Hand-over note after the customer visit

The customer is a small machine shop that specialises in farm drones and sells through dealers. It needs a folding six-rotor crop-spraying frame with a 10 litre tank, pump and wiring, 300 a year. Dealers add motors, propellers, speed controllers, flight controller, batteries and nozzles, and must be able to change a damaged arm with hand tools.

**Flight**
- Payload is 10 kg and take-off mass 25 kg. Each rotor pulls up to 82 N.
- The frame with tank, pump and wiring should weigh no more than 5.8 kg.
- Propellers up to 600 mm across must clear each other.
- An arm in its flying position must have no free play, and vibration must not release it.
- The pilot must be able to tell nose from tail at a distance.

**Transport and ground**
- One person folds it without tools to 1,000 x 1,000 x 450 mm at most, propellers off.
- It stands on a 20 degree bank with a full tank, and keeps 70 mm clear of the ground.
- It survives a tilted touchdown at 1 m/s.
- It works outdoors, wet with spray.

**What it must fit**
- Motors: M4 screws on circles of 25 to 45 mm.
- Speed controllers: up to 44 mm wide, with an XT60 plug and a 3-pin servo plug, one at each motor.
- Batteries: two six-cell packs in series, 44.4 V, side by side 150 x 190 x 70 mm and 5 kg together, with a QS10 plug.
- Nozzles: 8 mm hose, 3 L/min in all.

**The shop**
It cannot work carbon fibre, and its assemblers do not solder.

The designer's answer:

## What 25 kg in the air asks of an arm

Hover takes 25 x 9.81 / 6 = 41 N an arm. Full thrust, 82 N, sizes the structure. Six rotors on a circle stand as far from each other as from the centre, so a radius of 700 mm leaves 100 mm between 600 mm propellers. The motor mounts are 96 mm across, which makes the open frame 1,496 mm wide. The arms have to fold well inside that.

## Which way the arms fold

Folding down is simplest, but an arm reaches 430 mm beyond its hinge pin and its axis is only 355 mm above the ground. Legs long enough for it would break the 450 mm height limit.

So the arms fold level, all the same way round, through 117.9 degrees, until each motor mount lies against the next arm's hinge. The frame then measures about 901 x 841 x 405 mm. The price is that an arm gets home only after the two ahead of it have moved. All six locks are undone first, then the arms are swung round in stages.

## A hinge without play

The hinge halves butt on 33 mm square flanges, 389 mm inboard of the rotor, so full thrust bends the joint with 82 x 0.389 = 32 N m. A plain cross pin with 0.1 mm of play would let the rotor move 0.1 x 389 / 16.5 = 2.4 mm. I use a tapered screw instead. Its bronze seat lies 0.1 mm outboard of the screw, so driving it in pulls the flanges together.

The seat carries up to 31,900 / 16.5 = 1,930 N. At 8 degrees a side that pushes the screw back with 271 N, or 0.065 N m on a frictionless M10 x 1.5 thread. A ball plunger in eight notches should hold about 0.15 N m. After 4.5 turns the screw is clear of the seat and stops against its bush, so it cannot be lost.

The pivot is a 5 mm stainless pin in flanged polymer bushes. Two disc springs load the flanges with 1,100 N. At mean radii of 3.3 and 3.9 mm and a friction of about 0.25 this gives 2 N m, so a free arm does not flop.

## From hinge to motor, and from hinge to hub

With carbon ruled out, the arm is 6061 tube, 28.575 x 0.9 mm. At the hinge's mouth it sees 82 x 338 / 525 = 53 MPa. Dog-point pegs at both ends keep the motor face level.

Inboard, a short eight-sided 6063 stub joins hinge and hub; its flats stop it turning. It sits in a milled root collar with six M3 screws in each plate. The arm's moment there is 43 N m. Over 42 mm between the plates' mid-planes that is 1,030 N, or about 170 N a screw.

The hub is two 2 mm G10 plates, 40 mm apart. Bonded G10 doublers make the bottom one 4 mm thick around each leg socket. Thrust squeezes the top plate, whose hatch is 164 mm across flats, so twelve posts hold the hatch's edge against buckling. Hinges, collars and levers at 240 and 300 degrees are anodised red, and those arms' motor housings are moulded red, to mark the nose.

At 1,800 a year the motor housing earns a mould. It is glass-filled nylon, with a slit socket for the tube and a room for the leads. A 3 mm laminate plate on top has radial slots for the motor screws. The speed controller is tied underneath in the rotor's wash, beside two sockets that face down and shed water.

## Legs that clear the tank

Take the mass centre at arm height, which is pessimistic. Upright legs from the same sockets, 121 mm out, would tip at 18.8 degrees and run through the tank. Leaning them out 22.5 degrees gives a track of 502 mm.

Legs are 20.637 x 0.9 mm 7075 tube. The skids overhang their tees by 156 mm. I estimate 330 N at a skid's tip in the tilted landing: 330 x 156 / 189 = 272 MPa. That is the yield of 6061, so the skids are 7075 too, with a 1.2 mm wall.

## Tank low, batteries on top of it

Packs on the hub's roof would end at 377 + 2.5 + 70 = 449.5 mm, with no height left for a strap, and would cover the hatch. They lie instead on a slotted tray in a well in the tank's top. The outer strap slots leave 156 mm between straps.

The tank hangs from four clamps on the legs. On the ground its weight goes down to the skids; in flight it passes up through the leg sockets into the hub. It is rotationally moulded HDPE, which gives a closed hollow body with wells and bolt holes from one tool. Sheet would need long welds, each a possible leak. Only the two threaded necks are welded on. A vented cap lets air in as the pump draws.

## Current and liquid

Full thrust draws 6 x 31 A, and pump and controller 2 A: 188 A for seconds. The QS10 inlet is rated 180 A, with 300 A peak. It feeds 16 mm2 leads with ring lugs to screw terminals on the power board. There is no fuse in the rotors' path, because a blown one would drop the aircraft; the battery plug is the only stop. Pump and flight controller have 3 A fuses.

Each arm's leads run inside stub, hinge and tube. The way through the hinge is 20 x 12 mm, so an XT60 plug of 15.6 x 8.2 mm passes. A bow of slack in the hub pays out the 32 mm that folding draws, and a cable tie behind it keeps pull off the plugs.

Liquid leaves through a strainer and a swivelling outlet to a bought 48 V diaphragm pump under the tail, rated 3.5 L/min, then to a tee for 8 mm hose.

## How the pieces are made

Laminate pieces are routed: G10 for the hub plates and doublers, phenolic laminate for panels, tray and motor plates. Hinges, collars and clamps are milled from 6061 and slit, so M3 screws can pinch the tubes. Pins, lock screws and seats, necks and the filler cap are turned. Housings, tees and skid plugs are moulded. The canopy is vacuum-formed.

## Building and repairing it

Each arm is built complete on the bench with its leads. The bottom plate has its four doublers glued on with epoxy, lined up by screws in the socket holes. Once that has set, it takes leg sockets, inlet, board and deck, then the arms, side panels and top plate. Legs and skids follow. The tank, with tray and pump on it, is raised between the legs and bolted from below. The board arrives with its sockets soldered, and the leads have to be bought with their plugs on, so assemblers do not solder. With the canopy off and its cable tie cut, a damaged arm is freed by twelve M3 screws, one power plug and one signal plug.

## Check against the brief

- **Mass, 5.8 kg: missed.** I budgeted 5.3 kg for frame and tank and 0.5 kg for pump, board and leads. Adding up the pieces gives about 6.8 kg, of which the bottom plate's doublers are 0.1 kg. The leads come on top: 7.7 m to the motors at about 27 g a metre is 0.2 kg, and the other wiring 0.1 kg. Aluminium arms and milled fittings are the price of doing without carbon. This stays open: before release a dealer's full kit must be weighed, and the customer asked whether 7.1 kg will do or 1.3 kg must come out of the whole frame; the milled fittings alone can't give that much. 7.1 kg leaves 25 - 10 - 5 - 7.1 = 2.9 kg for the dealers' motors, propellers, controllers and nozzles, instead of 4.2 kg. A 3 mm bottom plate, which the touchdown may call for, would make it 7.3 kg, 1.5 kg too much, and leave 2.7 kg.
- **Thrust, 82 N: to be tested.** Tube (53 of 275 MPa) and lock screw (182 of about 345 MPa, even annealed) have ample margin. The nylon housing, the squeezed top plate and the lock seat's narrow line of contact need a load test.
- **Tank and payload, 10 L and 10 kg: to be tested.** I estimate 10.1 L, so shrinkage could use up the margin. The moulder's shrinkage range must be worked into the tank's size before the mould is cut.
- **Propellers, 600 mm: met,** 100 mm between tips.
- **No play, no release: to be tested.** The taper takes up play when new; seat wear and the detent need a vibration run.
- **Nose marking: to be tested** at the customer's working distance. Two arms have red fittings and motor housings, but black tubes, which must turn red if that doesn't show.
- **Folded size: met,** 901 x 841 x 405 mm against 1,000 x 1,000 x 450 mm, without tools. Motors may stand up to 77 mm above their plates.
- **20 degree bank: met,** above 30 degrees in every direction; the least is lengthways, atan(236 / 355) = 33.6 degrees.
- **Ground clearance, 70 mm: not shown with a full tank.** It is 80 mm under the outlet before the foam settles, with 10 mm to spare. The foam under the skids is 11 mm thick and the tank's floor sags; both must be measured loaded, and the foam made firmer if need be.
- **Touchdown at 1 m/s: missed on paper at the doublers' inner edge, and to be tested.** This is the weakest point. If the skid joints were free, 330 N at the tip would put 330 x 304 / 128 = 784 N on the nearer leg. In 6061 it would yield at about 620 N. In 7075, with a yield of about 500 MPa against 275, it holds 620 x 500 / 275 = 1,130 N. Clamped tees and the tank share that load, by an amount I cannot yet show. The bottom plate at the sockets is also highly stressed. Unshared, the same load, 130 mm outboard, bends it with 784 x 0.13 = 102 N m. Half of that in a strip about 100 mm wide on either side would put 51,000 x 6 / (100 x 2 x 2) = 765 MPa on a plain 2 mm plate, and G10 breaks at about 400. The doublers are 88 mm wide and bring this down to 51,000 x 6 / (88 x 4 x 4) = 217 MPa. At their inner edge the plate is 2 mm thick again, and a strip 100 mm wide breaks at 400 x 100 x 2 x 2 / 6 = 26,700 N mm, or 27 N m. That is about half of the 51 N m beside the socket; I cannot yet show how far the moment has fallen there. The 7075 legs cost more and can pass more load into the bottom plate, so the drop test must cover legs, doublers and that edge. Before it, the bottom plate must go to 3 mm, which holds 400 x 100 x 3 x 3 / 6 = 60,000 N mm for about 0.2 kg more, or the moment there be shown to stay below 27 N m.
- **Wet use: to be tested.** The hub drains through six holes and is vented, not sealed. The power board therefore needs a protective coating, which isn't in the model yet.
- **Motors, speed controllers, packs, hose: met** at the given sizes: slots for 25 to 45 mm circles, 46 mm between controller ties, 156 mm between straps under over 90 mm of height, 8 mm ports. **Flow, 3 L/min: to be tested** with nozzles fitted; the pump is rated 3.5 L/min.
- **Arm change: met,** with hand tools. **No soldering: met** only if the leads are bought with their plugs on.

design.py (build123d, millimetres) builds the pieces and their assembly, and ends with product, the parts list, where each made piece names the folder of its shop programs. Its other words: bodies: what moves as one, the first standing still; joins: how the copies of a body hold; joints: a tree, each at 0 in the pose drawn; flexible: thin and springy; stops: copies that meet at the end of a range; followers: pushed along until they touch; cables: drawn only; order: each copy with the way it comes from, and how far; show: about six seconds of the product at work; carries: the load of its use; yearly: how many are made in a year; spec: the ratings, loads, sizes and flows of such a product; drives: what moves each axis; tools: tool points with their payload. Part 1 of 3:

FILE: design.py
"""Folding six-arm crop-spraying frame with a 10 litre tank. The nose points to -y; the two nose arms are red."""
import functools
import math

from build123d import *


# ---- Layout. Along an arm x runs outward, y to the side of the lock, z up from the tube's axis.
ARMS, RED_FROM = 6, 4
ROTOR_R = 700
ARM_Z = 355
ROOT_R = 194
ROOT_POST_XS = (0, -19.5, -39)
FOLD_R = 311
FOLD_ANGLE = 117.9
LEAD_IN = 0.5
M3_HOLE, M4_HOLE = 3.4, 4.5

# ---- Hub
PLATE_T, HUB_GAP = 2, 40
HUB_R, HUB_CORNER, HUB_FILLET = 201, 23, 3
DOUBLER, DOUBLER_FILLET, DOUBLER_POST_HOLE = [(74, 30), (174, 30), (174, 56), (139, 118), (74, 118)], 6, 7  # between hatch posts, root collars and side panel
ROOT_SCREW_Y = 19.5
HATCH_AF, HATCH_FILLET, HATCH_POST_R, HATCH_POST_ANGLE = 164, 20, 94, 15
PANEL_R, PANEL_L, PANEL_T = 183.5, 152, 1.5
TAB_AT, TAB_L, TAB_SLOT = 50, 20, (23.5, 1.8)
VENT_PITCH, VENT_W, VENT_END_X, VENT_END_W = 11.2, 5, 40.5, 8
VENT_H, VENT_ROW, VENT_ROW_H, VENT_FILLET = 13, 13, 5, 1.2
CANOPY_R, CANOPY_CORNER, CANOPY_RIM, CANOPY_TOP_R, CANOPY_H = 111, 18, 13, 73, 27.5
CANOPY_T, CANOPY_DRAFT, CANOPY_FILLET, CANOPY_LIP = 1.8, 4, 3, 2
CANOPY_SCREW_R, CANOPY_TAB_R, CANOPY_SCREW_ANGLES = 111.5, 5, (30, 150, 210, 330)
AERIAL_SCREW_X, AERIAL_SCREW_Y = 37, -123  # two spare screws, for the buyer's aerial bracket
PRESS_NUT_HOLE = 4.2
BOARD_AF, BOARD_T, BOARD_POST, BOARD_SCREW, BOARD_FILLET = 130, 2, 10, 28, 8
BOARD_HOLE, SOCKET_HOLE, SOCKET_PIN_R, SOCKET_PIN_Y, BOARD_SOCKET_R = 3.2, 2.7, 56, 3.6, 57
BRANCH_ANGLES, BRANCH_R, BRANCH_PIN_R, BRANCH_PIN_Y, BRANCH_HOLE = (90, 30), 64, 63, 2.5, 1.9  # fused outlets for pump and flight controller
TERMINAL_X, TERMINAL_Y, TERMINAL_W, TERMINAL_H, TERMINAL_THREAD = 10, -50, 13, 10, 6
TERMINAL_PINS, TERMINAL_PITCH, TERMINAL_HOLE, TERMINAL_PIN_W, BOOT_T, BOOT_H = 5, 2.54, 1.5, 1.12, 1.2, 17
BATTERY_WIRE_D, PALM_W, PALM_T, BARREL_FROM, BARREL_TO, BARREL_Z = 8.5, 12, 2, 12, 28, 4.5  # ring lug for 16 mm2
XH_PITCH, XH_HOLE, XH_W, XH_H, XH_WALL, XH_PLUG_H = 2.5, 1, 5.75, 7, 0.8, 10  # JST XH
SIGNAL_R, PUMP_SIGNAL_AT, HEADER_R, HEADER_ANGLE = 47, (12, 54), 56, 150
DECK_W, DECK_T, DECK_POST, DECK_FILLET, DECK_SLOT, DECK_SLOT_X = 72, 1.5, 20, 8, (3.5, 26), 27
INLET_Y, INLET_WINDOW, INLET_SCREW = -138, (42.8, 20.8), 27
GROMMET_Y, GROMMET_HOLE, PUMP_WIRE_D = 136, 12, 2.2
DRAIN_R, DRAIN_D = 135, 5
TIE_AT, TIE_H, TIE_BORE, TIE_W, TIE_HOLE = (99, 17), 9, 7.6, 3.6, 5

# ---- Arms
STUB_AF, STUB_CORNER, STUB_FILLET, STUB_WALL = 28, 6, 6, 1.6
STUB_END_AF, STUB_END_L, STUB_PLAY = 27.5, 40.5, 0.1  # the ends are milled to fit their sockets
SOCKET_PLAY = 0.15
SLEEVE_AF, SLEEVE_CORNER, ROUND_SLEEVE_D = 32, 7.5, 32.5
TUBE_D, TUBE_WALL = 28.575, 0.9
LUG_W, LUG_Z, LUG_BLEND, LUG_EDGE, PINCH_Z, SPOT_D = 12, -21.5, 6, 1.5, -18.3, 6.35
SLIT, SAW_D, SAW_Z = 1.2, 40, -32.5
POST_L, POST_W, POST_FILLET, POST_DEPTH, WAIST_W, WAIST_H = 10, 48, 4, 8, 43, 28
WAIST_END = -7.5  # the waists run out through the blends of the cheeks
COLLAR_L, COLLAR_SEAT, COLLAR_PINCH = 30, 8.5, (14, 24)
COLLAR_BACK, COLLAR_BORE, CHEEK_T, CHEEK_POST_D, CHEEK_BLEND = -6.5, 26, 2, 6.5, 3.3
MOULD_DRAFT = 1
FLANGE, INNER_FLANGE_L, OUTER_FLANGE_L = 33, 9, 13
INNER_L, OUTER_L = 49, 51
TUBE_STOP, WAY, WAY_Y, WAY_ROUND = 17.5, (20, 12), -6, 3  # the leads' way lies toward the pivot and passes an XT60 plug
INNER_PINCH, INNER_LUG_END, INNER_SAW_X = (-43.5, -33), -27, -24
OUTER_PINCH, OUTER_LUG_END, OUTER_SAW_X = (33, 45), 26, 27
PEG_D, OUTER_PEG_X = 4, 29
PEG_L, DOG_D, DOG_L, DOG_HOLE = 4, 2.5, 1, 2.6  # DIN 915 M4 x 4
PIN_X, PIN_Y, PIN_D, KNUCKLE_R, KNUCKLE_H = 6.5, -23.5, 5, 6.5, 15
BUSH_D, BUSH_L, BUSH_FLANGE, BUSH_FLANGE_T, FORK_PLAY = 6, 6, 10, 0.5, 0.1
EAR_Y, EAR_R, HEEL_R = -32, 7, 4.5
PIN_HEAD_D, PIN_HEAD_H, PIN_NOSE, PIN_RECESS, PIN_RECESS_PLAY = 8, 1.5, 2, 2, 0.1
PIN_SHANK_L, PIN_L, PIN_PLAY, PIN_THREAD, PIN_RELIEF, PIN_RELIEF_D, PIN_EDGE = 32, 40.5, 0.04, 4, 1.5, 3, 0.3
SPRING_D, SPRING_BORE, SPRING_T, SPRING_CONE, SPRING_SET, SPRINGS = 12, 4.2, 0.6, 0.4, 0.3, 2  # nested disc springs, 1100 N as set
LOCK_X = 6.5
LOCK_D, LOCK_PITCH, LOCK_TURNS = 10, 1.5, 4.5
LOCK_RELIEF_D, LOCK_RELIEF_L, LOCK_TAP_L, LOCK_TIP_Y, LOCK_TIP_D, TAPER_ANGLE = 7.8, 2.5, 8.2, 1.25, 1, 8
JOURNAL_D, JOURNAL_Y, JOURNAL_L, JOURNAL_RAMP = 12, 8.25, 5, 1
NOTCHES, NOTCH_D, NOTCH_DEPTH, NOTCH_L = 8, 3.175, 0.5, 3.25
LOCK_BUSH_D, LOCK_BUSH_PITCH, LOCK_BUSH_PILOT, LOCK_BUSH_SLOT = 14, 1, (12.8, 1.5), (1.6, 0.8)
BOSS_R, BOSS_TO = 9, 26.5
TONGUE_Y, TONGUE_PLAY, SEAT_Y = 8, 0.25, 7.2  # the boss runs on as a tongue into the outer half
DETENT_D, DETENT_L, DETENT_Y, BALL_D, BALL_STROKE, BALL_PRELOAD = 5, 12, 9.7, 3, 0.9, 0.2
SEAT_D, SEAT_L, SEAT_MOUTH, SEAT_OFFSET, SEAT_GRIP, SEAT_DRAIN = 9, 4.5, 7, 0.1, 0.04, 6
LEVER_Y, LEVER_W, LEVER_HUB_D, LEVER_L, LEVER_T, LEVER_HEX, LEVER_BLEND = 27.5, 8, 12, 36, 4.5, 6.5, 3.5
DISC_R, DISC_H, DISC_TOP_R, DISC_BEVEL_Z, DISC_BORE_R = 48, 17, 43, 12.5, 39.5
RIM_SLOTS, RIM_PITCH, RIM_SLOT_R, RIM_SLOT_W, RIM_SLOT_L, RIM_FLOOR = 14, 18, 44.4, 3.2, 10.5, 2.5
NECK_D, NECK_END, TUBE_END, HOUSING_PEG_X = 34, -96, -62, -77
NECK_SECTIONS = [(-62, 17, 17, 17), (-56, 18, 16.9, 15.5), (-50, 20.6, 16.7, 11), (-44, 25, 16.6, 5), (-38, 30, 16.5, 1.5), (-32, 33, 16.4, 1)]  # x, half width, height above and below the axis
NECK_SHOULDER, NECK_SHOULDER_H, NECK_SHOULDER_EDGE = [(-76, 14), (-66, 18.5), (-52, 21.5), (-38, 28.5)], 8, 1.5
NECK_CREASE_X, NECK_CREASE_ANGLE = -53, 12
HOUSING_PINCH, HOUSING_LUG, HOUSING_LUG_Y, HOUSING_LUG_SLOPE = (-90, -79, -68), (-95, -63), 6, 50
HOUSING_PINCH_Z, HOUSING_LUG_Z = -19.6, -24
HOUSING_INSERT_D, HOUSING_INSERT_L = 4, 5
HOUSING_PLAY, HOUSING_SLIT = 0.1, 2
WIRE_ROOM = [(-62, 13.8, 13.8, 13.8), (-55, 13.25, 13.25, 11.5), (-44, 12.9, 12.9, 2.2), (-38, 12.7, 12.7, 1)]
ROOM_FLUTE_R, ROOM_FLUTE_D, ROOM_FLUTE_ANGLE = 9.2, 10, 45  # two flutes core out the wall above the wire room
BULKHEAD = [(0, -5), (44, -5), (44, 1), (41.8, 5), (41.8, 14), (0, 14)]  # the wall between wire room and disc
NECK_POCKET, NECK_POCKET_ROOF = [(-54, 14.8), (-41, 14.2), (-36.5, 24), (-39.5, 25), (-46, 20.5), (-54, 17)], ((-54, 17, 2.5), (-0.7, 0.7, 1))
SHOULDER_POCKET, SHOULDER_ROOF = [(-61, 15.6), (-52, 15.2), (-52, 19), (-61, 17.8)], 5.5
NECK_DRAIN_X, NECK_DRAIN_D, NECK_DRAIN_H = -58.5, 3, 13  # at the low end of the wire room, clear of the side walls that carry the thrust
MOTOR_PLATE_D, MOTOR_PLATE_T, PLATE_SEAT_Z, COVER_T, MOTOR_SCREW, MOTOR_BOSS_D = 83, 3, 14.5, 1.5, 25.5, 8
SHAFT_HOLE, MOTOR_SLOT_FROM, MOTOR_SLOT_TO, MOTOR_SLOT_W = 17, 12.5, 22.5, 4.3  # takes M4 motor screws on circles of 25 to 45
WINDOW, WINDOW_X, WINDOW_Y, WINDOW_FILLET = (9.5, 14), 29, 25, 1.6
NOZZLE_SCREW_Y, DRIVER_SLOT_W, TIE_SLOT, TIE_SLOT_AT = 35, 9.5, (7, 3.3), (14, 25)
XT60, XT30, QS10, SERVO, PLUG_GRIP, PLUG_PLAY = (15.6, 8.2), (10.2, 5.2), (42, 20), (4.2, 10), 0.06, 0.3  # plug sections
PLUG_X, PLUG_Z, SIGNAL_NOTCH, SIGNAL_Z = -46, 6.6, 3.5, 4.5  # the leads' window into the disc
MOTOR_SOCKET_AT, THROTTLE_SOCKET_AT = (-WINDOW_X, -3.5), (-WINDOW_X, 9.3)

# ---- Landing gear. Along a leg z runs up from the skid's axis and x outward.
SPLAY, LEG_Y, LEG_TOP_X = 22.5, 64, 121
LEG_D, SKID_D, LEG_WALL, SKID_WALL = 20.637, 15.875, 0.9, 1.2  # 13/16 and 5/8 inch stock
LEG_FROM, LEG_L, SKID_L = 10, 322, 480
FOAM_D, FOAM_L, FOAM_FROM, FOAM_EDGE = 38, 155, 85, 4
CAP_FLANGE, CAP_FLANGE_D, CAP_SPIGOT = 2, 20, 12
RING_D, RING_LUG, RING_PINCH, LEG_SAW_X = 26, 20.5, 16.8, 29
LEG_SOCKET_SCREW, LEG_SOCKET_BLOCK, LEG_SOCKET_W = 14, (-20.5, 17.5), 36
LEG_SOCKET_SHOULDER, LEG_SOCKET_L, LEG_SOCKET_PINCH, LEG_SOCKET_SAW, LEG_SOCKET_PEG = 14, 35, (21, 30.5), 20, 19
LEG_RELIEF_X = -4  # a cross cut under the shoulder frees the clamp's jaws from the block
LEG_SOCKET_HOLLOW = 18.5  # the block is drilled through within the leg's seat to save weight
TEE_L, TEE_H, TEE_WALL, TEE_SPLIT, TEE_EAR_T, TEE_EAR_R, TEE_EAR_Y, TEE_EAR_ZS, TEE_BEAD = 40, 42, 2.5, 0.25, 3, 4, 17, (16, 35), (4, 1.3)
TEE_BOSS_X, TEE_BOSS_D = 12, 7
HANGER_Z, HANGER_L, HANGER_PINCH, HANGER_FOOT, HANGER_FOOT_W = 225, 24, 6, 40.5, 14

# ---- Tank. Each body is given by half its plan, half its front view, its side view and its edge radius.
TANK_WALL, TANK_BLEND, TANK_TOP, TANK_FLOOR, PUMP_TOP = 3, 6, 248, 108.5, 158
TANK_BODY = ([(105, -152), (151, -100), (151, 100), (105, 160)], [(103, 156), (151, 184), (151, 232), (137, TANK_TOP)], [(-160, 100), (170, 100), (170, 260), (-160, 260)], 8)
TANK_KEEL = ([(72, -149), (108, 55), (108, 158)], [(76.5, TANK_FLOOR), (114, 146), (114, 200)], [(-160, 141), (-50, 100), (170, 100), (170, 200), (-160, 200)], 10)
TANK_SUMP = ([(120, -44), (120, 44)], [(77, 111.5), (112, 121), (126, 165), (126, 200)], [(-36, 100), (36, 100), (50, 200), (-50, 200)], 10)
TANK_TAIL = ([(98, 130), (98, 196), (68, 236)], [(76, PUMP_TOP), (104, 176), (104, 244)], [(120, 150), (240, 150), (240, 222), (198, 250), (120, 250)], 10)
TANK_NOSE = ([(15, -271), (36, -254), (80, -125)], [(25, 130), (86, 186), (86, 250)], [(-280, 229), (-125, 127), (-125, 245), (-236, 245), (-280, 236)], 12)
FILLER_Y, FILLER_Z, FILLER_TILT, SHOULDER_R, SHOULDER_FILLET = -230, 250, 18, 37, 4
FILLER_D, FILLER_H, FILLER_HOLE, FILLER_BORE, FILLER_PITCH, FILLER_RELIEF = 56, 14, 46, 40, 3, 4.15  # M56 x 3
NECK_PLAY, SEAL_LAND = 0.2, 0.8
FILLER_CAP_D, FILLER_CAP_H, FILLER_CAP_FILLET = 65, 15, 2
CAP_T, VENT_D, BREATHER_D, BREATHER_R, UMBRELLA_R = 2.5, 5, 1.5, 4.4, 6
GASKET_T, GASKET_SET, GASKET_GRIP = 2, 1.7, 0.2
WELL_W, WELL_L, WELL_Z, WELL_FILLET, RECESS_EDGE = 196, 234, 234, 14, 4
CHANNEL_YS, CHANNEL_W, CHANNEL_L, CHANNEL_Z, CHANNEL_CORNER = (-52, 0, 52), 28, 172, 224, 8
GUTTER_W, GUTTER_END, GUTTER_FALL = 18, 270, 1
LEDGE_X, LEDGE_W, LEDGE_Z, LEDGE_UNDER, HANGER_BOLT_X = 119, 44, 208.5, 183, 135
SLEEVE_D, SLEEVE_BORE, SLEEVE_FLANGE_D, SLEEVE_FLANGE_T, SLEEVE_HOLE = 9, 6.6, 18.5, 2, 10.5
INSERT_D, INSERT_L, INSERT_HOLE, SHRINK_SLOT = 5, 6, 8, 7.5
RIM_INSERTS = (111, 30)
TRAY_W, TRAY_L, TRAY_T, TRAY_FILLET, TRAY_SCREWS = 176, 208, 2.5, 10, (72, 92)
FLAT_HEAD_D, FLAT_HEAD_H, TRAY_SINK_W, TRAY_SINK = 8, 1, 8.5, 1.2
TRAY_SLOTS, TRAY_PITCH, TRAY_SLOT, TRAY_SLOT_X, TRAY_SLOT_ANGLE = 11, 14, (44, 3.5), 40, 35
STRAP_SLOT, STRAP_XS = (3.5, 30), (70, 80)
OUTLET_D, OUTLET_H, OUTLET_HOLE, OUTLET_BORE, OUTLET_PITCH, OUTLET_RELIEF = 40, 10, 30, 25, 2, 3  # M40 x 2
OUTLET_NUT_D, OUTLET_SKIRT, OUTLET_NUT_RELIEF, POT_PLAY = 54, 11.5, 5, 0.4
FLUTES, FLUTE_D, FLUTE_DEPTH, FLUTE_L = 8, 15.875, 3.5, 10
POT_D, POT_FLANGE_D, SUMP_D, SUMP_H, DISH_D, DISH_H, STRAINER_SEAT_D = 31, 37.4, 14, 14, 26, 1.8, 33.4
BARB_D, BARB_BORE, BARB_FROM, BARB_END, BARB_Z = 9, 5.5, 10, 43, 10
STRAINER_D, STRAINER_T, THIMBLE_D, THIMBLE_H, THIMBLE_WALL, THIMBLE_RIB = 33, 1.2, 22, 45, 1.2, 3
PUMP_Y, PUMP_SCREWS, PUMP_FOOT, PUMP_D, PUMP_L, PUMP_PORT_X = 185, (57, 11), 3, 46, 100, -30
HOSE_D, HOSE_GRIP, DELIVERY_L = 12, 16, 36
WIRE_D, SIGNAL_D, WRAP_D, WRAP_END, PUMP_LEAD_X = 3.6, 2, 9, 40, 26
SLACK_TOP, SLACK_BACK, SLACK_BEND = (118, 42), (136, 24), 15

# ---- Worked out from the sizes above
HUB_BOTTOM = ARM_Z - HUB_GAP / 2 - PLATE_T
HUB_FLOOR, HUB_ROOF = ARM_Z - HUB_GAP / 2, ARM_Z + HUB_GAP / 2
HUB_TOP = HUB_ROOF + PLATE_T
SIN_SPLAY, COS_SPLAY = math.sin(math.radians(SPLAY)), math.cos(math.radians(SPLAY))
SKID_Z = FOAM_D / 2
FOAM_WALL = (FOAM_D - SKID_D + 1.5) / 2  # the sleeve is stretched over the skid
LEG_SPAN = (HUB_BOTTOM - SKID_Z) / COS_SPLAY
SKID_X = LEG_TOP_X + LEG_SPAN * SIN_SPLAY
LEG_STOP = LEG_SPAN - LEG_FROM - LEG_L
HANGER_AT = (HANGER_Z - SKID_Z) / COS_SPLAY
HANGER_X = SKID_X - HANGER_AT * SIN_SPLAY
SLEEVE_L = LEDGE_Z - LEDGE_UNDER
STUB_FROM = ROOT_R - POST_L / 2
STUB_L = FOLD_R - INNER_FLANGE_L - STUB_FROM
TUBE_FROM = FOLD_R + TUBE_STOP
TUBE_L = ROTOR_R + TUBE_END - TUBE_FROM
TUBE_BORE, LEG_BORE, HOUSING_BORE = TUBE_D + SOCKET_PLAY, LEG_D + SOCKET_PLAY, TUBE_D + HOUSING_PLAY
FORK_GAP = KNUCKLE_H + 2 * BUSH_FLANGE_T + FORK_PLAY
PIN_SHOULDER = (FLANGE - KNUCKLE_H) / 2 - BUSH_FLANGE_T
SPRING_STACK = SPRINGS * SPRING_T + SPRING_CONE - SPRING_SET
TAN_TAPER = math.tan(math.radians(TAPER_ANGLE))
LOCK_BUSH_Y = JOURNAL_Y + JOURNAL_L + LOCK_TURNS * LOCK_PITCH
LOCK_BUSH_L = BOSS_TO - LOCK_BUSH_Y
JOURNAL_FROM, JOURNAL_TO, JOURNAL_R = JOURNAL_Y - LOCK_TIP_Y, JOURNAL_Y + JOURNAL_L - LOCK_TIP_Y, (JOURNAL_D - PIN_PLAY) / 2
LOCK_SHOULDER, LOCK_HEX = LEVER_Y - LOCK_TIP_Y, LEVER_HEX - 0.05
LOCK_L = LOCK_SHOULDER + LEVER_W - 0.2
FLUTE_R = (OUTLET_NUT_D + FLUTE_D) / 2 - FLUTE_DEPTH
NOTCH_R = JOURNAL_R - NOTCH_DEPTH + NOTCH_D / 2
BALL_X = LOCK_X - JOURNAL_R + NOTCH_DEPTH - BALL_D / 2
DETENT_X = BALL_X + BALL_D / 2 + BALL_PRELOAD - BALL_STROKE


def polar(r, angle, across=0):
    c, s = math.cos(math.radians(angle)), math.sin(math.radians(angle))
    return (r * c - across * s, r * s + across * c)


def corners(x, y):
    return [(x, y), (-x, y), (-x, -y), (x, -y)]


def mirrored(half):
    return [*half, *[(-x, y) for x, y in reversed(half)]]


ARM_ANGLES = [360 / ARMS * k for k in range(ARMS)]
SIDE_ANGLES = [a + 180 / ARMS for a in ARM_ANGLES]
ROOT_POSTS = [(x, s * ROOT_SCREW_Y) for x in ROOT_POST_XS for s in (1, -1)]
ROOT_HOLES = [polar(ROOT_R + x, a, y) for a in ARM_ANGLES for x, y in ROOT_POSTS]
LEG_POSTS = corners(LEG_TOP_X + LEG_SOCKET_SCREW, LEG_Y + LEG_SOCKET_SCREW)
END_POSTS = [polar(math.hypot(*LEG_POSTS[0]), a) for a in (90, 270)]
# Thrust presses the top plate together; these posts keep the edge of its hatch from buckling.
HATCH_POSTS = [polar(HATCH_POST_R, a + s * HATCH_POST_ANGLE) for a in ARM_ANGLES for s in (-1, 1)]
NUTTED_POSTS = [*END_POSTS, *HATCH_POSTS]
CANOPY_SCREWS = [polar(CANOPY_SCREW_R, a) for a in CANOPY_SCREW_ANGLES]
AERIAL_SCREWS = [(s * AERIAL_SCREW_X, AERIAL_SCREW_Y) for s in (1, -1)]
TOP_NUTS = [*CANOPY_SCREWS, *AERIAL_SCREWS]
LEG_SCREWS = [(sx * (LEG_TOP_X + x), sy * (LEG_Y + y)) for sx, sy in corners(1, 1) for x, y in corners(LEG_SOCKET_SCREW, LEG_SOCKET_SCREW)[1:]]
BOARD_SCREWS = corners(BOARD_SCREW, BOARD_SCREW)
INLET_SCREWS = [(s * INLET_SCREW, INLET_Y) for s in (1, -1)]
DRAINS = [polar(DRAIN_R, a) for a in ARM_ANGLES]
TIES = [polar(TIE_AT[0], a, TIE_AT[1]) for a in ARM_ANGLES]
TERMINALS = [(s * TERMINAL_X, TERMINAL_Y) for s in (1, -1)]
SIGNAL_PLACES = [*[(polar(SIGNAL_R, a), a + 90) for a in ARM_ANGLES], (PUMP_SIGNAL_AT, 0)]
HEADER_PLACE, HEADER_PINS = (polar(HEADER_R, HEADER_ANGLE), HEADER_ANGLE + 90), len(SIGNAL_PLACES) + 1
VENT_COLUMNS = [(-VENT_END_X, VENT_END_W), *[((k - 2.5) * VENT_PITCH, VENT_W) for k in range(6)], (VENT_END_X, VENT_END_W)]
VENT_ROWS = [(-VENT_ROW, VENT_ROW_H), (0, VENT_H), (VENT_ROW, VENT_ROW_H)]
MOTOR_SCREWS = corners(MOTOR_SCREW, MOTOR_SCREW)
TEE_SCREWS = [(s * TEE_EAR_Y, z) for z in TEE_EAR_ZS for s in (1, -1)]
TANK_INSERTS = [*[(x, y, WELL_Z, 1) for x, y in corners(*TRAY_SCREWS)], *[(x, y, TANK_TOP, 1) for x, y in corners(*RIM_INSERTS)],
                *[(x, PUMP_Y + y, PUMP_TOP, -1) for x, y in corners(*PUMP_SCREWS)]]
BREATHERS = [(s * BREATHER_R, 0) for s in (1, -1)]
FILLER = Plane(origin=(0, FILLER_Y, FILLER_Z), x_dir=(1, 0, 0), z_dir=(0, *polar(1, 90 + FILLER_TILT)))
BASE = (Align.CENTER, Align.CENTER, Align.MIN)
HANG = (Align.CENTER, Align.CENTER, Align.MAX)


# ---- Outlines that several pieces share
def outline(points, radius=0):
    with BuildSketch() as sketch:
        Polygon(*points, align=None)
        if radius:
            fillet(sketch.vertices(), radius)
    return sketch.sketch


def octagon(af, corner, radius=0):
    h = af / 2
    return outline(mirrored([(h - corner, -h), (h, corner - h), (h, h - corner), (h - corner, h)]), radius)


def cut_hexagon(r, corner):
    return [polar(r, a, s * corner) for a in ARM_ANGLES for s in (-1, 1)]


def stub_section(af):
    with BuildSketch() as sketch:
        add(octagon(STUB_AF, STUB_CORNER, STUB_FILLET))
        if af != STUB_AF:
            offset(amount=(af - STUB_AF) / 2)
    return sketch.sketch


def stub_socket():
    return stub_section(STUB_END_AF + STUB_PLAY)


def lead_way():
    with BuildSketch(Plane.YZ) as sketch:
        with Locations((WAY_Y, 0)):
            SlotOverall(*WAY, rotation=90)
    return sketch.sketch


def sleeve_section():
    """Eight-sided sleeve with a tapered pinch lug on its lowest side."""
    h, flat = SLEEVE_AF / 2, SLEEVE_AF / 2 - SLEEVE_CORNER
    with BuildSketch() as sketch:
        Polygon(*mirrored([(LUG_W / 2 + 0.5, LUG_Z), (flat, -h), (h, -flat), (h, flat), (flat, h)]), align=None)
        fillet(sketch.vertices().group_by(Axis.Y)[1], LUG_BLEND)
        fillet(sketch.vertices().group_by(Axis.Y)[0], LUG_EDGE)
    return sketch.sketch


def ring_section(d, lug):
    """Round sleeve with a pinch lug that reaches to -lug."""
    with BuildSketch() as sketch:
        Circle(d / 2)
        Rectangle(LUG_W, lug, align=(Align.CENTER, Align.MAX))
        fillet([v for v in sketch.vertices() if -lug + 1 < v.Y < -1], LUG_BLEND)
        fillet(sketch.vertices().group_by(Axis.Y)[0], LUG_EDGE)
    return sketch.sketch


def lug_notch(lug_end, to):
    """Side view of what is cut from under a hinge half between its pinch lug and its flange."""
    with BuildSketch() as sketch:
        Polygon((lug_end, -FLANGE / 2), (to, -FLANGE / 2), (to, LUG_Z - 5), (lug_end, LUG_Z - 5), align=None)
        fillet([v for v in sketch.vertices() if v.X == lug_end and v.Y > LUG_Z], LUG_BLEND)
    return sketch.sketch


def saw_cut(start, end):
    """What the slitting saw sweeps between two places of its centre."""
    with BuildSketch() as sketch:
        SlotCenterPoint(((start[0] + end[0]) / 2, (start[1] + end[1]) / 2), end, SAW_D)
    return sketch.sketch


def pinch_holes(places):
    """For M3 screws across a lug, at (x, z): spot face and clearance on the +y side, thread on the other."""
    with BuildPart() as holes:
        with Locations(*[Location((x, 0, z), (-90, 0, 0)) for x, z in places]):
            Cylinder(1.5, LUG_W, align=HANG)
            Cylinder(M3_HOLE / 2, LUG_W, align=BASE)
            with Locations((0, 0, LUG_W / 2)):
                Cylinder(SPOT_D / 2, LUG_W, align=BASE)
    return holes.part


def mouth(part, plane, within):
    """The edges of an opening in a flat end face."""
    face = min((f for f in part.faces().filter_by(plane) if abs(plane.to_local_coords(f.center()).Z) < 1e-6), key=lambda f: -f.area)
    return min(face.inner_wires(), key=lambda w: (w.center() - Vector(within)).length).edges()


def tab_slots():
    with BuildSketch() as sketch:
        with PolarLocations(PANEL_R - PANEL_T / 2, ARMS, SIDE_ANGLES[0]), Locations((0, TAB_AT), (0, -TAB_AT)):
            SlotOverall(*TAB_SLOT, rotation=90)
    return sketch.sketch


def make_top_plate():
    with BuildPart() as plate:
        with BuildSketch():
            add(outline(cut_hexagon(HUB_R, HUB_CORNER), HUB_FILLET))
            add(outline([polar(HATCH_AF / math.sqrt(3), a) for a in ARM_ANGLES], HATCH_FILLET), mode=Mode.SUBTRACT)
            with Locations(*ROOT_HOLES, *LEG_POSTS, *NUTTED_POSTS):
                Circle(M3_HOLE / 2, mode=Mode.SUBTRACT)
            with Locations(*TOP_NUTS):
                Circle(PRESS_NUT_HOLE / 2, mode=Mode.SUBTRACT)
            add(tab_slots(), mode=Mode.SUBTRACT)
        extrude(amount=PLATE_T)
    return plate.part


def make_bottom_plate():
    with BuildPart() as plate:
        with BuildSketch():
            add(outline(cut_hexagon(HUB_R, HUB_CORNER), HUB_FILLET))
            with Locations(*ROOT_HOLES, *LEG_POSTS, *NUTTED_POSTS, *LEG_SCREWS, *BOARD_SCREWS, *INLET_SCREWS):
                Circle(M3_HOLE / 2, mode=Mode.SUBTRACT)
            with Locations(*DRAINS):
                Circle(DRAIN_D / 2, mode=Mode.SUBTRACT)
            with Locations(*TIES):
                Circle(TIE_HOLE / 2, mode=Mode.SUBTRACT)
            with Locations((0, GROMMET_Y)):
                Circle(GROMMET_HOLE / 2, mode=Mode.SUBTRACT)
            with Locations((0, INLET_Y)):
                RectangleRounded(*INLET_WINDOW, 2, mode=Mode.SUBTRACT)
            add(tab_slots(), mode=Mode.SUBTRACT)
        extrude(amount=PLATE_T)
    return plate.part


def make_plate_doubler():
    """Bonded onto the bottom plate with epoxy, it doubles the plate around a leg socket. A hub standoff passes through it. Turned over, it fits the other hand."""
    with BuildPart() as doubler:
        with BuildSketch():
            add(outline(DOUBLER, DOUBLER_FILLET))
            with Locations(*LEG_SCREWS[:3]):
                Circle(M3_HOLE / 2, mode=Mode.SUBTRACT)
            with Locations(LEG_POSTS[0]):
                Circle(DOUBLER_POST_HOLE / 2, mode=Mode.SUBTRACT)
        extrude(amount=PLATE_T / 2, both=True)
    return doubler.part


def make_side_panel():
    with BuildPart() as panel:
        with BuildSketch() as blank:
            Rectangle(PANEL_L, HUB_GAP)
            with Locations((TAB_AT, 0), (-TAB_AT, 0)):
                Rectangle(TAB_L, HUB_GAP + 2 * PLATE_T)
            # The cutter's radius runs out beside each tab.
            fillet([v for v in blank.vertices() if abs(v.Y) == HUB_GAP / 2 and abs(v.X) < PANEL_L / 2], VENT_FILLET)
            for x, w in VENT_COLUMNS:
                for y, h in VENT_ROWS:
                    with Locations((x, y)):
                        RectangleRounded(w, h, VENT_FILLET, mode=Mode.SUBTRACT)
        extrude(amount=PANEL_T)
    return panel.part


def canopy_dome(inset):
    """The faceted dome, inset from its outside; it runs on below the flange."""
    lean = math.tan(math.radians(CANOPY_DRAFT))
    side = polar(CANOPY_R, -SIDE_ANGLES[0], CANOPY_CORNER)[0]
    top_side = polar(CANOPY_TOP_R, -SIDE_ANGLES[0])[0]
    with BuildPart() as dome:
        with Locations((0, 0, CANOPY_H - CANOPY_FILLET)):
            Box(3 * CANOPY_R, 3 * CANOPY_R, CANOPY_H + 5, align=HANG)
        for angles, rim, top in ((ARM_ANGLES, CANOPY_R, CANOPY_TOP_R + 2), (SIDE_ANGLES, side, top_side)):
            for a in angles:
                for out, up in ((1, lean), (CANOPY_H - CANOPY_RIM, rim - top)):
                    split(bisect_by=Plane((*polar(rim, a), CANOPY_RIM), z_dir=(*polar(out, a), up)).offset(-CANOPY_FILLET), keep=Keep.BOTTOM)
        offset(amount=CANOPY_FILLET - inset)
    return dome.part


def canopy_flange():
    with BuildSketch() as sketch:
        add(outline(cut_hexagon(CANOPY_R + CANOPY_LIP, CANOPY_CORNER + 0.5), CANOPY_FILLET))
        for a in CANOPY_SCREW_ANGLES:
            with Locations(polar(CANOPY_SCREW_R - CANOPY_TAB_R, a)):
                SlotCenterToCenter(2 * CANOPY_TAB_R, 2 * CANOPY_TAB_R, rotation=a)
        fillet([v for v in sketch.vertices() if any(CANOPY_TAB_R + 1 < math.dist((v.X, v.Y), p) < 2 * CANOPY_TAB_R for p in CANOPY_SCREWS)], 2)
    return sketch.sketch


def make_canopy():
    with BuildPart() as canopy:
        add(canopy_dome(0))
        split(bisect_by=Plane.XY)
        extrude(canopy_flange(), amount=CANOPY_T)
        add(canopy_dome(CANOPY_T), mode=Mode.SUBTRACT)
        with Locations(*CANOPY_SCREWS):
            Cylinder(M3_HOLE / 2, CANOPY_T, align=BASE, mode=Mode.SUBTRACT)
    return canopy.part


def board_outline():
    return [polar(BOARD_AF / math.sqrt(3), a) for a in SIDE_ANGLES]


def make_power_board():
    with BuildPart() as board:
        with BuildSketch():
            add(outline(board_outline(), BOARD_FILLET))
            with Locations(*BOARD_SCREWS):
                Circle(BOARD_HOLE / 2, mode=Mode.SUBTRACT)
            with Locations(*TERMINALS), GridLocations(TERMINAL_PITCH, TERMINAL_PITCH, TERMINAL_PINS, TERMINAL_PINS):
                Circle(TERMINAL_HOLE / 2, mode=Mode.SUBTRACT)
            with PolarLocations(SOCKET_PIN_R, ARMS), Locations((0, SOCKET_PIN_Y), (0, -SOCKET_PIN_Y)):
                Circle(SOCKET_HOLE / 2, mode=Mode.SUBTRACT)
            with Locations(*[polar(BRANCH_PIN_R, a, s * BRANCH_PIN_Y) for a in BRANCH_ANGLES for s in (1, -1)]):
                Circle(BRANCH_HOLE / 2, mode=Mode.SUBTRACT)
            for places, pins in ((SIGNAL_PLACES, 2), ([HEADER_PLACE], HEADER_PINS)):
                with Locations(*[Location(xy, angle) for xy, angle in places]), GridLocations(XH_PITCH, 0, pins, 1):
                    Circle(XH_HOLE / 2, mode=Mode.SUBTRACT)
        extrude(amount=BOARD_T)
    return board.part


def make_controller_deck():  # carries the buyer's flight controller
    with BuildPart() as deck:
        with BuildSketch():
            RectangleRounded(DECK_W, DECK_W, DECK_FILLET)
            with Locations(*BOARD_SCREWS):
                Circle(M3_HOLE / 2, mode=Mode.SUBTRACT)
            with PolarLocations(DECK_SLOT_X, 4):
                SlotOverall(DECK_SLOT[1], DECK_SLOT[0], rotation=90, mode=Mode.SUBTRACT)
        extrude(amount=DECK_T)
    return deck.part


# ---- Arms
def make_stub():
    with BuildPart() as stub:
        extrude(Plane.YZ * stub_section(STUB_END_AF), amount=STUB_L, dir=(1, 0, 0))
        extrude(Plane.YZ.offset(STUB_END_L) * stub_section(STUB_AF), amount=STUB_L - 2 * STUB_END_L, dir=(1, 0, 0))
        extrude(Plane.YZ * stub_section(STUB_AF - 2 * STUB_WALL), amount=STUB_L, dir=(1, 0, 0), mode=Mode.SUBTRACT)
    return stub.part


def post_section():
    """The two waisted posts that stand between the plates, with the saddle between them."""
    top, flat = HUB_GAP / 2, SLEEVE_AF / 2
    with BuildSketch() as sketch:
        Polygon(*mirrored([(POST_W / 2, -top), (POST_W / 2, top), (flat - 0.5, top), (flat - 5.5, flat)]), align=None)
        fillet([v for v in sketch.vertices() if v.Y == flat], LUG_BLEND)
        with GridLocations(WAIST_W + 2 * LUG_BLEND, 0, 2, 1):
            SlotOverall(WAIST_H, 2 * LUG_BLEND, rotation=90, mode=Mode.SUBTRACT)
    return sketch.sketch


def collar_plan():
    """The front posts, and behind each a cheek with two more: six screws in each plate share the arm's moment."""
    last = ROOT_POST_XS[-1]
    with BuildSketch() as sketch:
        with Locations((COLLAR_BACK, 0)):
            Rectangle(POST_L / 2 - COLLAR_BACK, POST_W, align=(Align.MIN, Align.CENTER))
        fillet(sketch.vertices().group_by(Axis.X)[-1], POST_FILLET)
        with Locations((last / 2, ROOT_SCREW_Y), (last / 2, -ROOT_SCREW_Y)):
            Rectangle(-last, CHEEK_T)
        with Locations(*ROOT_POSTS[2:]):
            Circle(CHEEK_POST_D / 2)
        fillet([v for v in sketch.vertices() if abs(abs(abs(v.Y) - ROOT_SCREW_Y) - CHEEK_T / 2) < 0.01], CHEEK_BLEND)
    return sketch.sketch


def make_root_collar():
    top, length = HUB_GAP / 2, CHEEK_POST_D - ROOT_POST_XS[-1]
    with BuildPart() as collar:
        extrude(Plane.YZ.offset(WAIST_END) * post_section(), amount=POST_L / 2 - WAIST_END, dir=(1, 0, 0))
        with Locations((WAIST_END, 0)):
            Box(length, POST_W, HUB_GAP, align=(Align.MAX, Align.CENTER, Align.CENTER))
        extrude(collar_plan(), amount=top, both=True, mode=Mode.INTERSECT)
        extrude(Plane.YZ.offset(POST_L / 2) * sleeve_section(), amount=COLLAR_L - POST_L / 2, dir=(1, 0, 0))
        with Locations((0, 0, -top)):
            Box(2 * COLLAR_SEAT, POST_W, top, align=HANG, mode=Mode.SUBTRACT)
        extrude(Plane.YZ.offset(-POST_L / 2) * stub_socket(), amount=2 * COLLAR_L, dir=(1, 0, 0), mode=Mode.SUBTRACT)
        Cylinder(COLLAR_BORE / 2, COLLAR_L, rotation=(0, 90, 0), mode=Mode.SUBTRACT)
        chamfer(mouth(collar.part, Plane.YZ.offset(COLLAR_L), (COLLAR_L, 0, 0)), LEAD_IN)
        with Locations(*[(x, y, z * (top - POST_DEPTH / 2)) for x, y in ROOT_POSTS for z in (1, -1)]):
            Cylinder(1.5, POST_DEPTH, mode=Mode.SUBTRACT)
        add(pinch_holes([(x, PINCH_Z) for x in COLLAR_PINCH]), mode=Mode.SUBTRACT)
        extrude(Plane.XZ * saw_cut((-POST_L, SAW_Z), (COLLAR_L, SAW_Z)), amount=SLIT / 2, both=True, mode=Mode.SUBTRACT)
    return collar.part


def flange_section():
    return outline(corners(FLANGE / 2, FLANGE / 2))


def knuckle_plan():
    back = -INNER_FLANGE_L
    with BuildSketch() as sketch:
        Polygon((back, -FLANGE / 2), (back, PIN_Y - KNUCKLE_R), (PIN_X, PIN_Y - KNUCKLE_R), (PIN_X, PIN_Y + KNUCKLE_R), (0, PIN_Y + KNUCKLE_R), (0, -FLANGE / 2), align=None)
        fillet(sketch.vertices().group_by(Axis.X)[0].sort_by(Axis.Y)[0], KNUCKLE_R)
        with Locations((PIN_X, PIN_Y)):
            Circle(KNUCKLE_R)
    return sketch.sketch


def boss_side():
    with BuildSketch() as sketch:
        with Locations((-INNER_FLANGE_L, 0)):
            Rectangle(LOCK_X + INNER_FLANGE_L, 2 * BOSS_R, align=(Align.MIN, Align.CENTER))
        fillet(sketch.vertices().group_by(Axis.X)[0], BOSS_R - 2)
        with Locations((LOCK_X, 0)):
            Circle(BOSS_R)
    return sketch.sketch


def make_inner_hinge():
    back = -INNER_FLANGE_L
    with BuildPart() as hinge:
        extrude(Plane.YZ.offset(back) * flange_section(), amount=INNER_FLANGE_L, dir=(1, 0, 0))
        extrude(Plane.YZ.offset(back) * sleeve_section(), amount=INNER_L + back, dir=(-1, 0, 0))
        extrude(Plane.XZ * lug_notch(INNER_LUG_END, 0), amount=FLANGE, both=True, mode=Mode.SUBTRACT)
        extrude(knuckle_plan(), amount=KNUCKLE_H / 2, both=True)
        extrude(Plane.XZ.offset(-BOSS_TO) * boss_side(), amount=BOSS_TO - TONGUE_Y, dir=(0, -1, 0))
        extrude(Plane.YZ.offset(back) * stub_socket(), amount=INNER_L, dir=(-1, 0, 0), mode=Mode.SUBTRACT)
        extrude(lead_way(), amount=INNER_L, dir=(-1, 0, 0), mode=Mode.SUBTRACT)
        chamfer(mouth(hinge.part, Plane.YZ.offset(-INNER_L), (0, 0, 0)), LEAD_IN)
        fillet(mouth(hinge.part, Plane.YZ, (0, WAY_Y, 0)), WAY_ROUND)
        with Locations((PIN_X, PIN_Y)):
            Cylinder(BUSH_D / 2, FLANGE, mode=Mode.SUBTRACT)
        with Locations(Location((LOCK_X, LOCK_BUSH_Y, 0), (-90, 0, 0))):
            Cylinder(JOURNAL_D / 2, LOCK_BUSH_Y, align=HANG, mode=Mode.SUBTRACT)
            Cylinder((LOCK_BUSH_D - LOCK_BUSH_PITCH) / 2, LOCK_BUSH_L, align=BASE, mode=Mode.SUBTRACT)
            with Locations((0, 0, LOCK_BUSH_PILOT[1])):
                Cylinder(LOCK_BUSH_D / 2, LOCK_BUSH_L, align=BASE, mode=Mode.SUBTRACT)
        with Locations(Location((back, DETENT_Y, 0), (0, 90, 0))):
            Cylinder(DETENT_D / 2, LOCK_X - back, align=BASE, mode=Mode.SUBTRACT)
        add(pinch_holes([(x, PINCH_Z) for x in INNER_PINCH]), mode=Mode.SUBTRACT)
        extrude(Plane.XZ * saw_cut((-INNER_L, SAW_Z), (INNER_SAW_X, SAW_Z)), amount=SLIT / 2, both=True, mode=Mode.SUBTRACT)
    return hinge.part


def ear_plan():
    with BuildSketch() as sketch:
        Polygon((0, EAR_Y), (OUTER_FLANGE_L, EAR_Y), (OUTER_FLANGE_L, FLANGE / 2), (0, FLANGE / 2), align=None)
        fillet(sketch.vertices().group_by(Axis.Y)[0].sort_by(Axis.X)[-1], EAR_R)
        fillet(sketch.vertices().group_by(Axis.Y)[0].sort_by(Axis.X)[0], HEEL_R)
    return sketch.sketch


def pin_head(width):
    """The pivot pin's head has a nose, which keys it to the upper ear."""
    with BuildSketch() as sketch:
        SlotCenterPoint((0, PIN_NOSE / 2), (0, PIN_NOSE), width)
    return sketch.sketch


def tongue_pocket():
    with BuildSketch(Plane.XZ.offset(-SEAT_Y)) as sketch:
        SlotCenterPoint((0, 0), (LOCK_X, 0), 2 * (BOSS_R + TONGUE_PLAY))
    return sketch.sketch


def make_outer_hinge():
    with BuildPart() as hinge:
        extrude(ear_plan(), amount=FLANGE / 2, both=True)
        with Locations((0, -FLANGE / 2)):
            Box(FLANGE, FLANGE, FORK_GAP, align=(Align.CENTER, Align.MAX, Align.CENTER), mode=Mode.SUBTRACT)
        extrude(Plane.YZ.offset(OUTER_FLANGE_L) * ring_section(ROUND_SLEEVE_D, -LUG_Z), amount=OUTER_L - OUTER_FLANGE_L)
        extrude(Plane.XZ * lug_notch(OUTER_LUG_END, 0), amount=FLANGE, both=True, mode=Mode.SUBTRACT)
        with BuildSketch(Plane.YZ.offset(TUBE_STOP)):
            Circle(TUBE_BORE / 2)
        extrude(amount=OUTER_L, mode=Mode.SUBTRACT)
        extrude(lead_way(), amount=OUTER_L, dir=(1, 0, 0), mode=Mode.SUBTRACT)
        chamfer(mouth(hinge.part, Plane.YZ.offset(OUTER_L), (0, 0, 0)), LEAD_IN)
        fillet(mouth(hinge.part, Plane.YZ, (0, WAY_Y, 0)), WAY_ROUND)
        extrude(tongue_pocket(), amount=FLANGE, dir=(0, 1, 0), mode=Mode.SUBTRACT)
        with Locations((PIN_X, PIN_Y)):
            Cylinder(PIN_D / 2, FLANGE, mode=Mode.SUBTRACT)
            Cylinder(PIN_HEAD_D / 2, FLANGE, align=BASE, mode=Mode.SUBTRACT)
        extrude(Pos(PIN_X, PIN_Y, FLANGE / 2) * pin_head(PIN_HEAD_D + PIN_RECESS_PLAY), amount=PIN_RECESS, dir=(0, 0, -1), mode=Mode.SUBTRACT)
        with Locations((OUTER_PEG_X, 0)):
            Cylinder(PEG_D / 2, FLANGE, align=BASE, mode=Mode.SUBTRACT)
        # The seat lies a little outboard of the lock screw, so that the taper draws the flanges together.
        with Locations(Location((LOCK_X + SEAT_OFFSET, SEAT_Y, 0), (-90, 0, 0))):
            Cylinder(SEAT_D / 2, SEAT_L, align=HANG, mode=Mode.SUBTRACT)
            Cylinder(SEAT_DRAIN / 2, SEAT_Y - WAY_Y, align=HANG, mode=Mode.SUBTRACT)
        add(pinch_holes([(x, PINCH_Z) for x in OUTER_PINCH]), mode=Mode.SUBTRACT)
        extrude(Plane.XZ * saw_cut((OUTER_SAW_X, SAW_Z), (OUTER_L, SAW_Z)), amount=SLIT / 2, both=True, mode=Mode.SUBTRACT)
    return hinge.part


def turned(profile):
    """A solid of revolution about z from points (radius, z)."""
    with BuildPart() as part:
        with BuildSketch(Plane.XZ):
            Polygon(*profile, align=None)
        revolve(axis=Axis.Z)
    return part.part


def make_pivot_pin():
    """Its top is at z = 0. Disc springs under its nut draw its shoulder onto the knuckle's bushes, whose flanges brake the fold with 2 N m."""
    r, shoulder, stud, neck, relief = (PIN_D - PIN_PLAY) / 2, (PIN_HEAD_D - PIN_PLAY) / 2, PIN_THREAD / 2, PIN_RELIEF_D / 2, -PIN_SHANK_L - PIN_RELIEF
    with BuildPart() as pin:
        add(turned([(0, -PIN_L), (stud - LEAD_IN, -PIN_L), (stud, LEAD_IN - PIN_L), (stud, relief), (neck, relief), (neck, -PIN_SHANK_L), (r - PIN_EDGE, -PIN_SHANK_L),
                    (r, PIN_EDGE - PIN_SHANK_L), (r, -PIN_SHOULDER), (shoulder, -PIN_SHOULDER), (shoulder, -PIN_HEAD_H), (0, -PIN_HEAD_H)]))
        extrude(pin_head(2 * shoulder), amount=PIN_HEAD_H, dir=(0, 0, -1))
    return pin.part


def seat_radius(y):
    return SEAT_MOUTH / 2 - (SEAT_Y - y) * TAN_TAPER


def lock_nose():
    """Points (radius, z) from the lock screw's tip to its journal: a point that finds the seat, then a self-locking taper."""
    taper = [(seat_radius(y) - SEAT_OFFSET, y - LOCK_TIP_Y) for y in (SEAT_Y - SEAT_L, JOURNAL_Y)]
    return [(LOCK_TIP_D / 2, 0), *taper, (JOURNAL_R - JOURNAL_RAMP, JOURNAL_FROM), (JOURNAL_R, JOURNAL_FROM + JOURNAL_RAMP)]


def make_lock_screw():
    """The tip is at z = 0. The journal takes the side load, is notched for the detent, and stops on the bush when undone."""
    r, neck, start = LOCK_D / 2, LOCK_RELIEF_D / 2, JOURNAL_TO + LOCK_RELIEF_L
    with BuildPart() as screw:
        add(turned([(0, 0), *lock_nose(), (JOURNAL_R, JOURNAL_TO), (neck, JOURNAL_TO), (neck, start), (r, start), (r, LOCK_SHOULDER), (0, LOCK_SHOULDER)]))
        with BuildSketch(Plane.XY.offset(JOURNAL_FROM)):
            with PolarLocations(NOTCH_R, NOTCHES):
                Circle(NOTCH_D / 2)
        extrude(amount=NOTCH_L, mode=Mode.SUBTRACT)
        with BuildSketch(Plane.XY.offset(LOCK_SHOULDER)):
            RegularPolygon(LOCK_HEX / 2, 6, major_radius=False)
        extrude(amount=LOCK_L - LOCK_SHOULDER)
        with Locations((0, 0, LOCK_L)):
            Cylinder(2, LOCK_TAP_L, align=HANG, mode=Mode.SUBTRACT)
    return screw.part


def make_lock_seat():
    """Its mouth is at z = 0."""
    r = (SEAT_D + SEAT_GRIP) / 2
    return turned([(seat_radius(SEAT_Y - SEAT_L), -SEAT_L), (r - PIN_EDGE, -SEAT_L), (r, PIN_EDGE - SEAT_L), (r, 0), (SEAT_MOUTH / 2, 0)])


def make_lock_bush():
    """The lock screw's nut. It is screwed into the boss behind the journal, with thread locker, until its pilot seats at z = 0."""
    r, bore, (pilot_d, pilot) = LOCK_BUSH_D / 2, LOCK_D / 2, LOCK_BUSH_PILOT
    with BuildPart() as bush:
        add(turned([(bore, 0), (pilot_d / 2, 0), (pilot_d / 2, pilot), (r, pilot), (r, LOCK_BUSH_L), (bore, LOCK_BUSH_L)]))
        with Locations((0, 0, LOCK_BUSH_L)):
            Box(2 * LOCK_BUSH_D, *LOCK_BUSH_SLOT, align=HANG, mode=Mode.SUBTRACT)
    return bush.part


def make_lock_lever():
    with BuildPart() as lever:
        with BuildSketch() as side:
            Circle(LEVER_HUB_D / 2)
            Rectangle(LEVER_L, LEVER_T, align=(Align.MIN, Align.CENTER))
            fillet([v for v in side.vertices() if 0 < v.X < LEVER_HUB_D / 2], LEVER_BLEND)
            fillet(side.vertices().group_by(Axis.X)[-1], 1)
            RegularPolygon(LEVER_HEX / 2, 6, major_radius=False, mode=Mode.SUBTRACT)
        extrude(amount=LEVER_W)
    return lever.part


def tube(d, wall, length):
    with BuildPart() as part:
        with BuildSketch():
            Circle(d / 2)
            Circle(d / 2 - wall, mode=Mode.SUBTRACT)
        extrude(amount=length)
    return part.part


TUBE_PEGS = (FOLD_R + OUTER_PEG_X - TUBE_FROM, ROTOR_R + HOUSING_PEG_X - TUBE_FROM)

def make_arm_tube():
    with BuildPart() as arm:
        add(tube(TUBE_D, TUBE_WALL, TUBE_L), rotation=(0, 90, 0))
        with Locations(*[(x, 0) for x in TUBE_PEGS]):
            Cylinder(DOG_HOLE / 2, TUBE_D, align=BASE, mode=Mode.SUBTRACT)
    return arm.part


def egg(x, half, above, below):
    with BuildSketch(Plane.YZ.offset(x)) as sketch:
        with BuildLine():
            EllipticalCenterArc((0, 0), half, above, start_angle=0, arc_size=180)
            EllipticalCenterArc((0, 0), half, below, start_angle=180, arc_size=180)
        make_face()
    return sketch.sketch


@functools.cache
def housing_skin():
    """The motor housing before anything is cored out of it."""
    lean, lug_h = math.tan(math.radians(MOULD_DRAFT)), -HOUSING_LUG_Z - TUBE_D / 2 + 3
    with BuildPart() as shoulders:
        with BuildSketch():
            Polygon(*[(x, -y) for x, y in NECK_SHOULDER], *reversed(NECK_SHOULDER), align=None)
        extrude(amount=NECK_SHOULDER_H, taper=3 * MOULD_DRAFT)
        chamfer(shoulders.edges().group_by(Axis.Z)[-1], NECK_SHOULDER_EDGE)
    with BuildPart() as lug:
        with BuildSketch(Plane.XY.offset(HOUSING_LUG_Z)):
            with Locations((HOUSING_LUG[0], 0)):
                RectangleRounded(HOUSING_LUG[1] - HOUSING_LUG[0] + lug_h, 2 * HOUSING_LUG_Y - 0.1, 1.5, align=(Align.MIN, Align.CENTER))
        extrude(amount=lug_h, taper=-MOULD_DRAFT / 2)
        nx, nz = polar(1, 90 + HOUSING_LUG_SLOPE)
        split(bisect_by=Plane((HOUSING_LUG[1], 0, HOUSING_LUG_Z), z_dir=(nx, 0, nz)))
    with BuildPart() as skin:
        loft([egg(*row) for row in NECK_SECTIONS])
        nx, nz = polar(1, 90 - NECK_CREASE_ANGLE)
        split(bisect_by=Plane((NECK_CREASE_X, 0, NECK_D / 2), z_dir=(nx, 0, nz)), keep=Keep.BOTTOM)
        add(turned([(0, 0), (DISC_R, 0), (DISC_R - lean * DISC_BEVEL_Z, DISC_BEVEL_Z), (DISC_TOP_R, DISC_H), (0, DISC_H)]))
        extrude(egg(*NECK_SECTIONS[0]), amount=NECK_SECTIONS[0][0] - NECK_END, dir=(-1, 0, 0))
        add([shoulders.part, lug.part])
    return skin.part


@functools.cache
def housing_slide():
    """What the side core forms: the tube's bore, the wire room, and a window that passes an XT60 plug and the throttle lead."""
    with BuildPart() as core:
        loft([egg(*row) for row in WIRE_ROOM], ruled=True)
        with BuildSketch(Plane.YZ.offset(TUBE_END)):
            with Locations(*[polar(ROOM_FLUTE_R, 90 + s * ROOM_FLUTE_ANGLE) for s in (1, -1)]):
                Circle(ROOM_FLUTE_D / 2)
        extrude(amount=WIRE_ROOM[-1][0] - TUBE_END, taper=0.6 * MOULD_DRAFT)
        add(turned(BULKHEAD), mode=Mode.SUBTRACT)
        with BuildSketch(Plane.YZ.offset(TUBE_END)):
            Circle(HOUSING_BORE / 2)
        extrude(amount=NECK_END - TUBE_END)
        with Locations(Location((NECK_END, 0, 0), (0, 90, 0))):
            Cone(HOUSING_BORE / 2 + LEAD_IN, HOUSING_BORE / 2, LEAD_IN, align=BASE)
        with BuildSketch(Plane.YZ.offset(PLUG_X)):
            with Locations((0, PLUG_Z)):
                RectangleRounded(XT60[0] + PLUG_PLAY, XT60[1] + PLUG_PLAY, 1.5)
            with Locations((XT60[0] / 2, SIGNAL_Z)):
                SlotOverall(2 * SIGNAL_NOTCH, SIGNAL_NOTCH)
        extrude(amount=2 - DISC_BORE_R - PLUG_X)
    return core.part


def housing_slit():
    """A blade of the lower mould half. The screws grip the tube at 0.3 N m; the slit leaves the ears room to close when damp has swollen the nylon."""
    depth = -HOUSING_LUG_Z - TUBE_D / 2 + 1
    top = HOUSING_SLIT / 2 - depth * math.tan(math.radians(0.6 * MOULD_DRAFT))
    with BuildPart() as blade:
        extrude(Plane.YZ.offset(NECK_END) * outline(mirrored([(HOUSING_SLIT / 2, HOUSING_LUG_Z), (top, HOUSING_LUG_Z + depth)])), amount=TUBE_END - NECK_END, dir=(1, 0, 0))
    return blade.part


@functools.cache
def housing_pockets():
    """What the two mould halves core out: from above, and from below."""
    seat_r = MOTOR_PLATE_D / 2 + 0.2
    with BuildSketch() as room:
        Circle(DISC_BORE_R)
        for a in (45, 135, 225, 315):
            with Locations(polar(math.hypot(MOTOR_SCREW, MOTOR_SCREW) + 3, a)):
                SlotCenterToCenter(6, MOTOR_BOSS_D, rotation=a, mode=Mode.SUBTRACT)
    with BuildPart() as above:
        with Locations((0, 0, PLATE_SEAT_Z)):
            Cylinder(seat_r, DISC_H - PLATE_SEAT_Z, align=BASE)
        with BuildSketch(Plane.XY.offset(RIM_FLOOR)):
            with PolarLocations(RIM_SLOT_R, RIM_SLOTS, -RIM_PITCH * (RIM_SLOTS - 1) / 2, RIM_PITCH * RIM_SLOTS):
                RectangleRounded(RIM_SLOT_W - 0.4, RIM_SLOT_L - 0.4, 0.8)
        extrude(amount=DISC_H - RIM_FLOOR, taper=-MOULD_DRAFT)
    with BuildPart() as flare:
        extrude(Plane.XY.offset(-DISC_BEVEL_Z) * outline(NECK_POCKET, 0.7), amount=2 * DISC_BEVEL_Z, taper=0.6 * MOULD_DRAFT)
        split(bisect_by=Plane(NECK_POCKET_ROOF[0], z_dir=NECK_POCKET_ROOF[1]), keep=Keep.BOTTOM)
        extrude(Plane.XY.offset(-DISC_BEVEL_Z) * outline(SHOULDER_POCKET, 0.7), amount=DISC_BEVEL_Z + SHOULDER_ROOF, taper=0.6 * MOULD_DRAFT)
    with BuildPart() as below:
        with Locations((0, 0, COVER_T)):
            Cone(seat_r + 0.15, seat_r, 4 * COVER_T, align=HANG)
        extrude(Plane.XY.offset(COVER_T) * room.sketch, amount=PLATE_SEAT_Z - COVER_T, taper=MOULD_DRAFT)
        with Locations(*[(x, y, COVER_T) for x, y in MOTOR_SCREWS]):
            Cone(M3_HOLE / 2 + 0.15, M3_HOLE / 2, PLATE_SEAT_Z - COVER_T, align=BASE)
        with BuildSketch(Plane.XY.offset(-4)):
            with Locations(*[Location((*polar(RIM_SLOT_R - 0.4, a), 0), (0, 0, a)) for a in (133, 148, 212, 227)]):
                RectangleRounded(RIM_SLOT_W + 0.6, RIM_SLOT_L - 1, 1.2)
        extrude(amount=DISC_BEVEL_Z + 3.5, taper=MOULD_DRAFT)
        add([flare.part, flare.part.mirror(Plane.XZ)])
        with BuildSketch(Plane.XY.offset(HOUSING_LUG_Z)):
            with Locations((NECK_DRAIN_X, 0)):
                Circle(NECK_DRAIN_D / 2)
        extrude(amount=NECK_DRAIN_H, taper=MOULD_DRAFT)
    return above.part, below.part


def make_motor_housing():
    with BuildPart() as housing:
        add(housing_skin())
        for core in (*housing_pockets(), housing_slide(), housing_slit()):
            add(core, mode=Mode.SUBTRACT)
        with Locations((HOUSING_PEG_X, 0)):
            Cylinder(PEG_D / 2, NECK_D, align=BASE, mode=Mode.SUBTRACT)
        with Locations(*[Location((x, 0, HOUSING_PINCH_Z), (90, 0, 0)) for x in HOUSING_PINCH]):
            Cylinder(M3_HOLE / 2, 2 * HOUSING_LUG_Y, align=HANG, mode=Mode.SUBTRACT)
            Cylinder(HOUSING_INSERT_D / 2, 2 * HOUSING_LUG_Y, align=BASE, mode=Mode.SUBTRACT)
    return housing.part


def motor_disc(screw_hole, slot):
    with BuildSketch() as sketch:
        Circle(MOTOR_PLATE_D / 2)
        with Locations((0, WINDOW_Y), (0, -WINDOW_Y)):
            RectangleRounded(*WINDOW, WINDOW_FILLET, rotation=90, mode=Mode.SUBTRACT)
        with PolarLocations((MOTOR_SLOT_FROM + MOTOR_SLOT_TO) / 2, 4, 45):
            SlotCenterToCenter(MOTOR_SLOT_TO - MOTOR_SLOT_FROM, slot, mode=Mode.SUBTRACT)
        with Locations(*MOTOR_SCREWS):
            Circle(screw_hole / 2, mode=Mode.SUBTRACT)
    return sketch.sketch
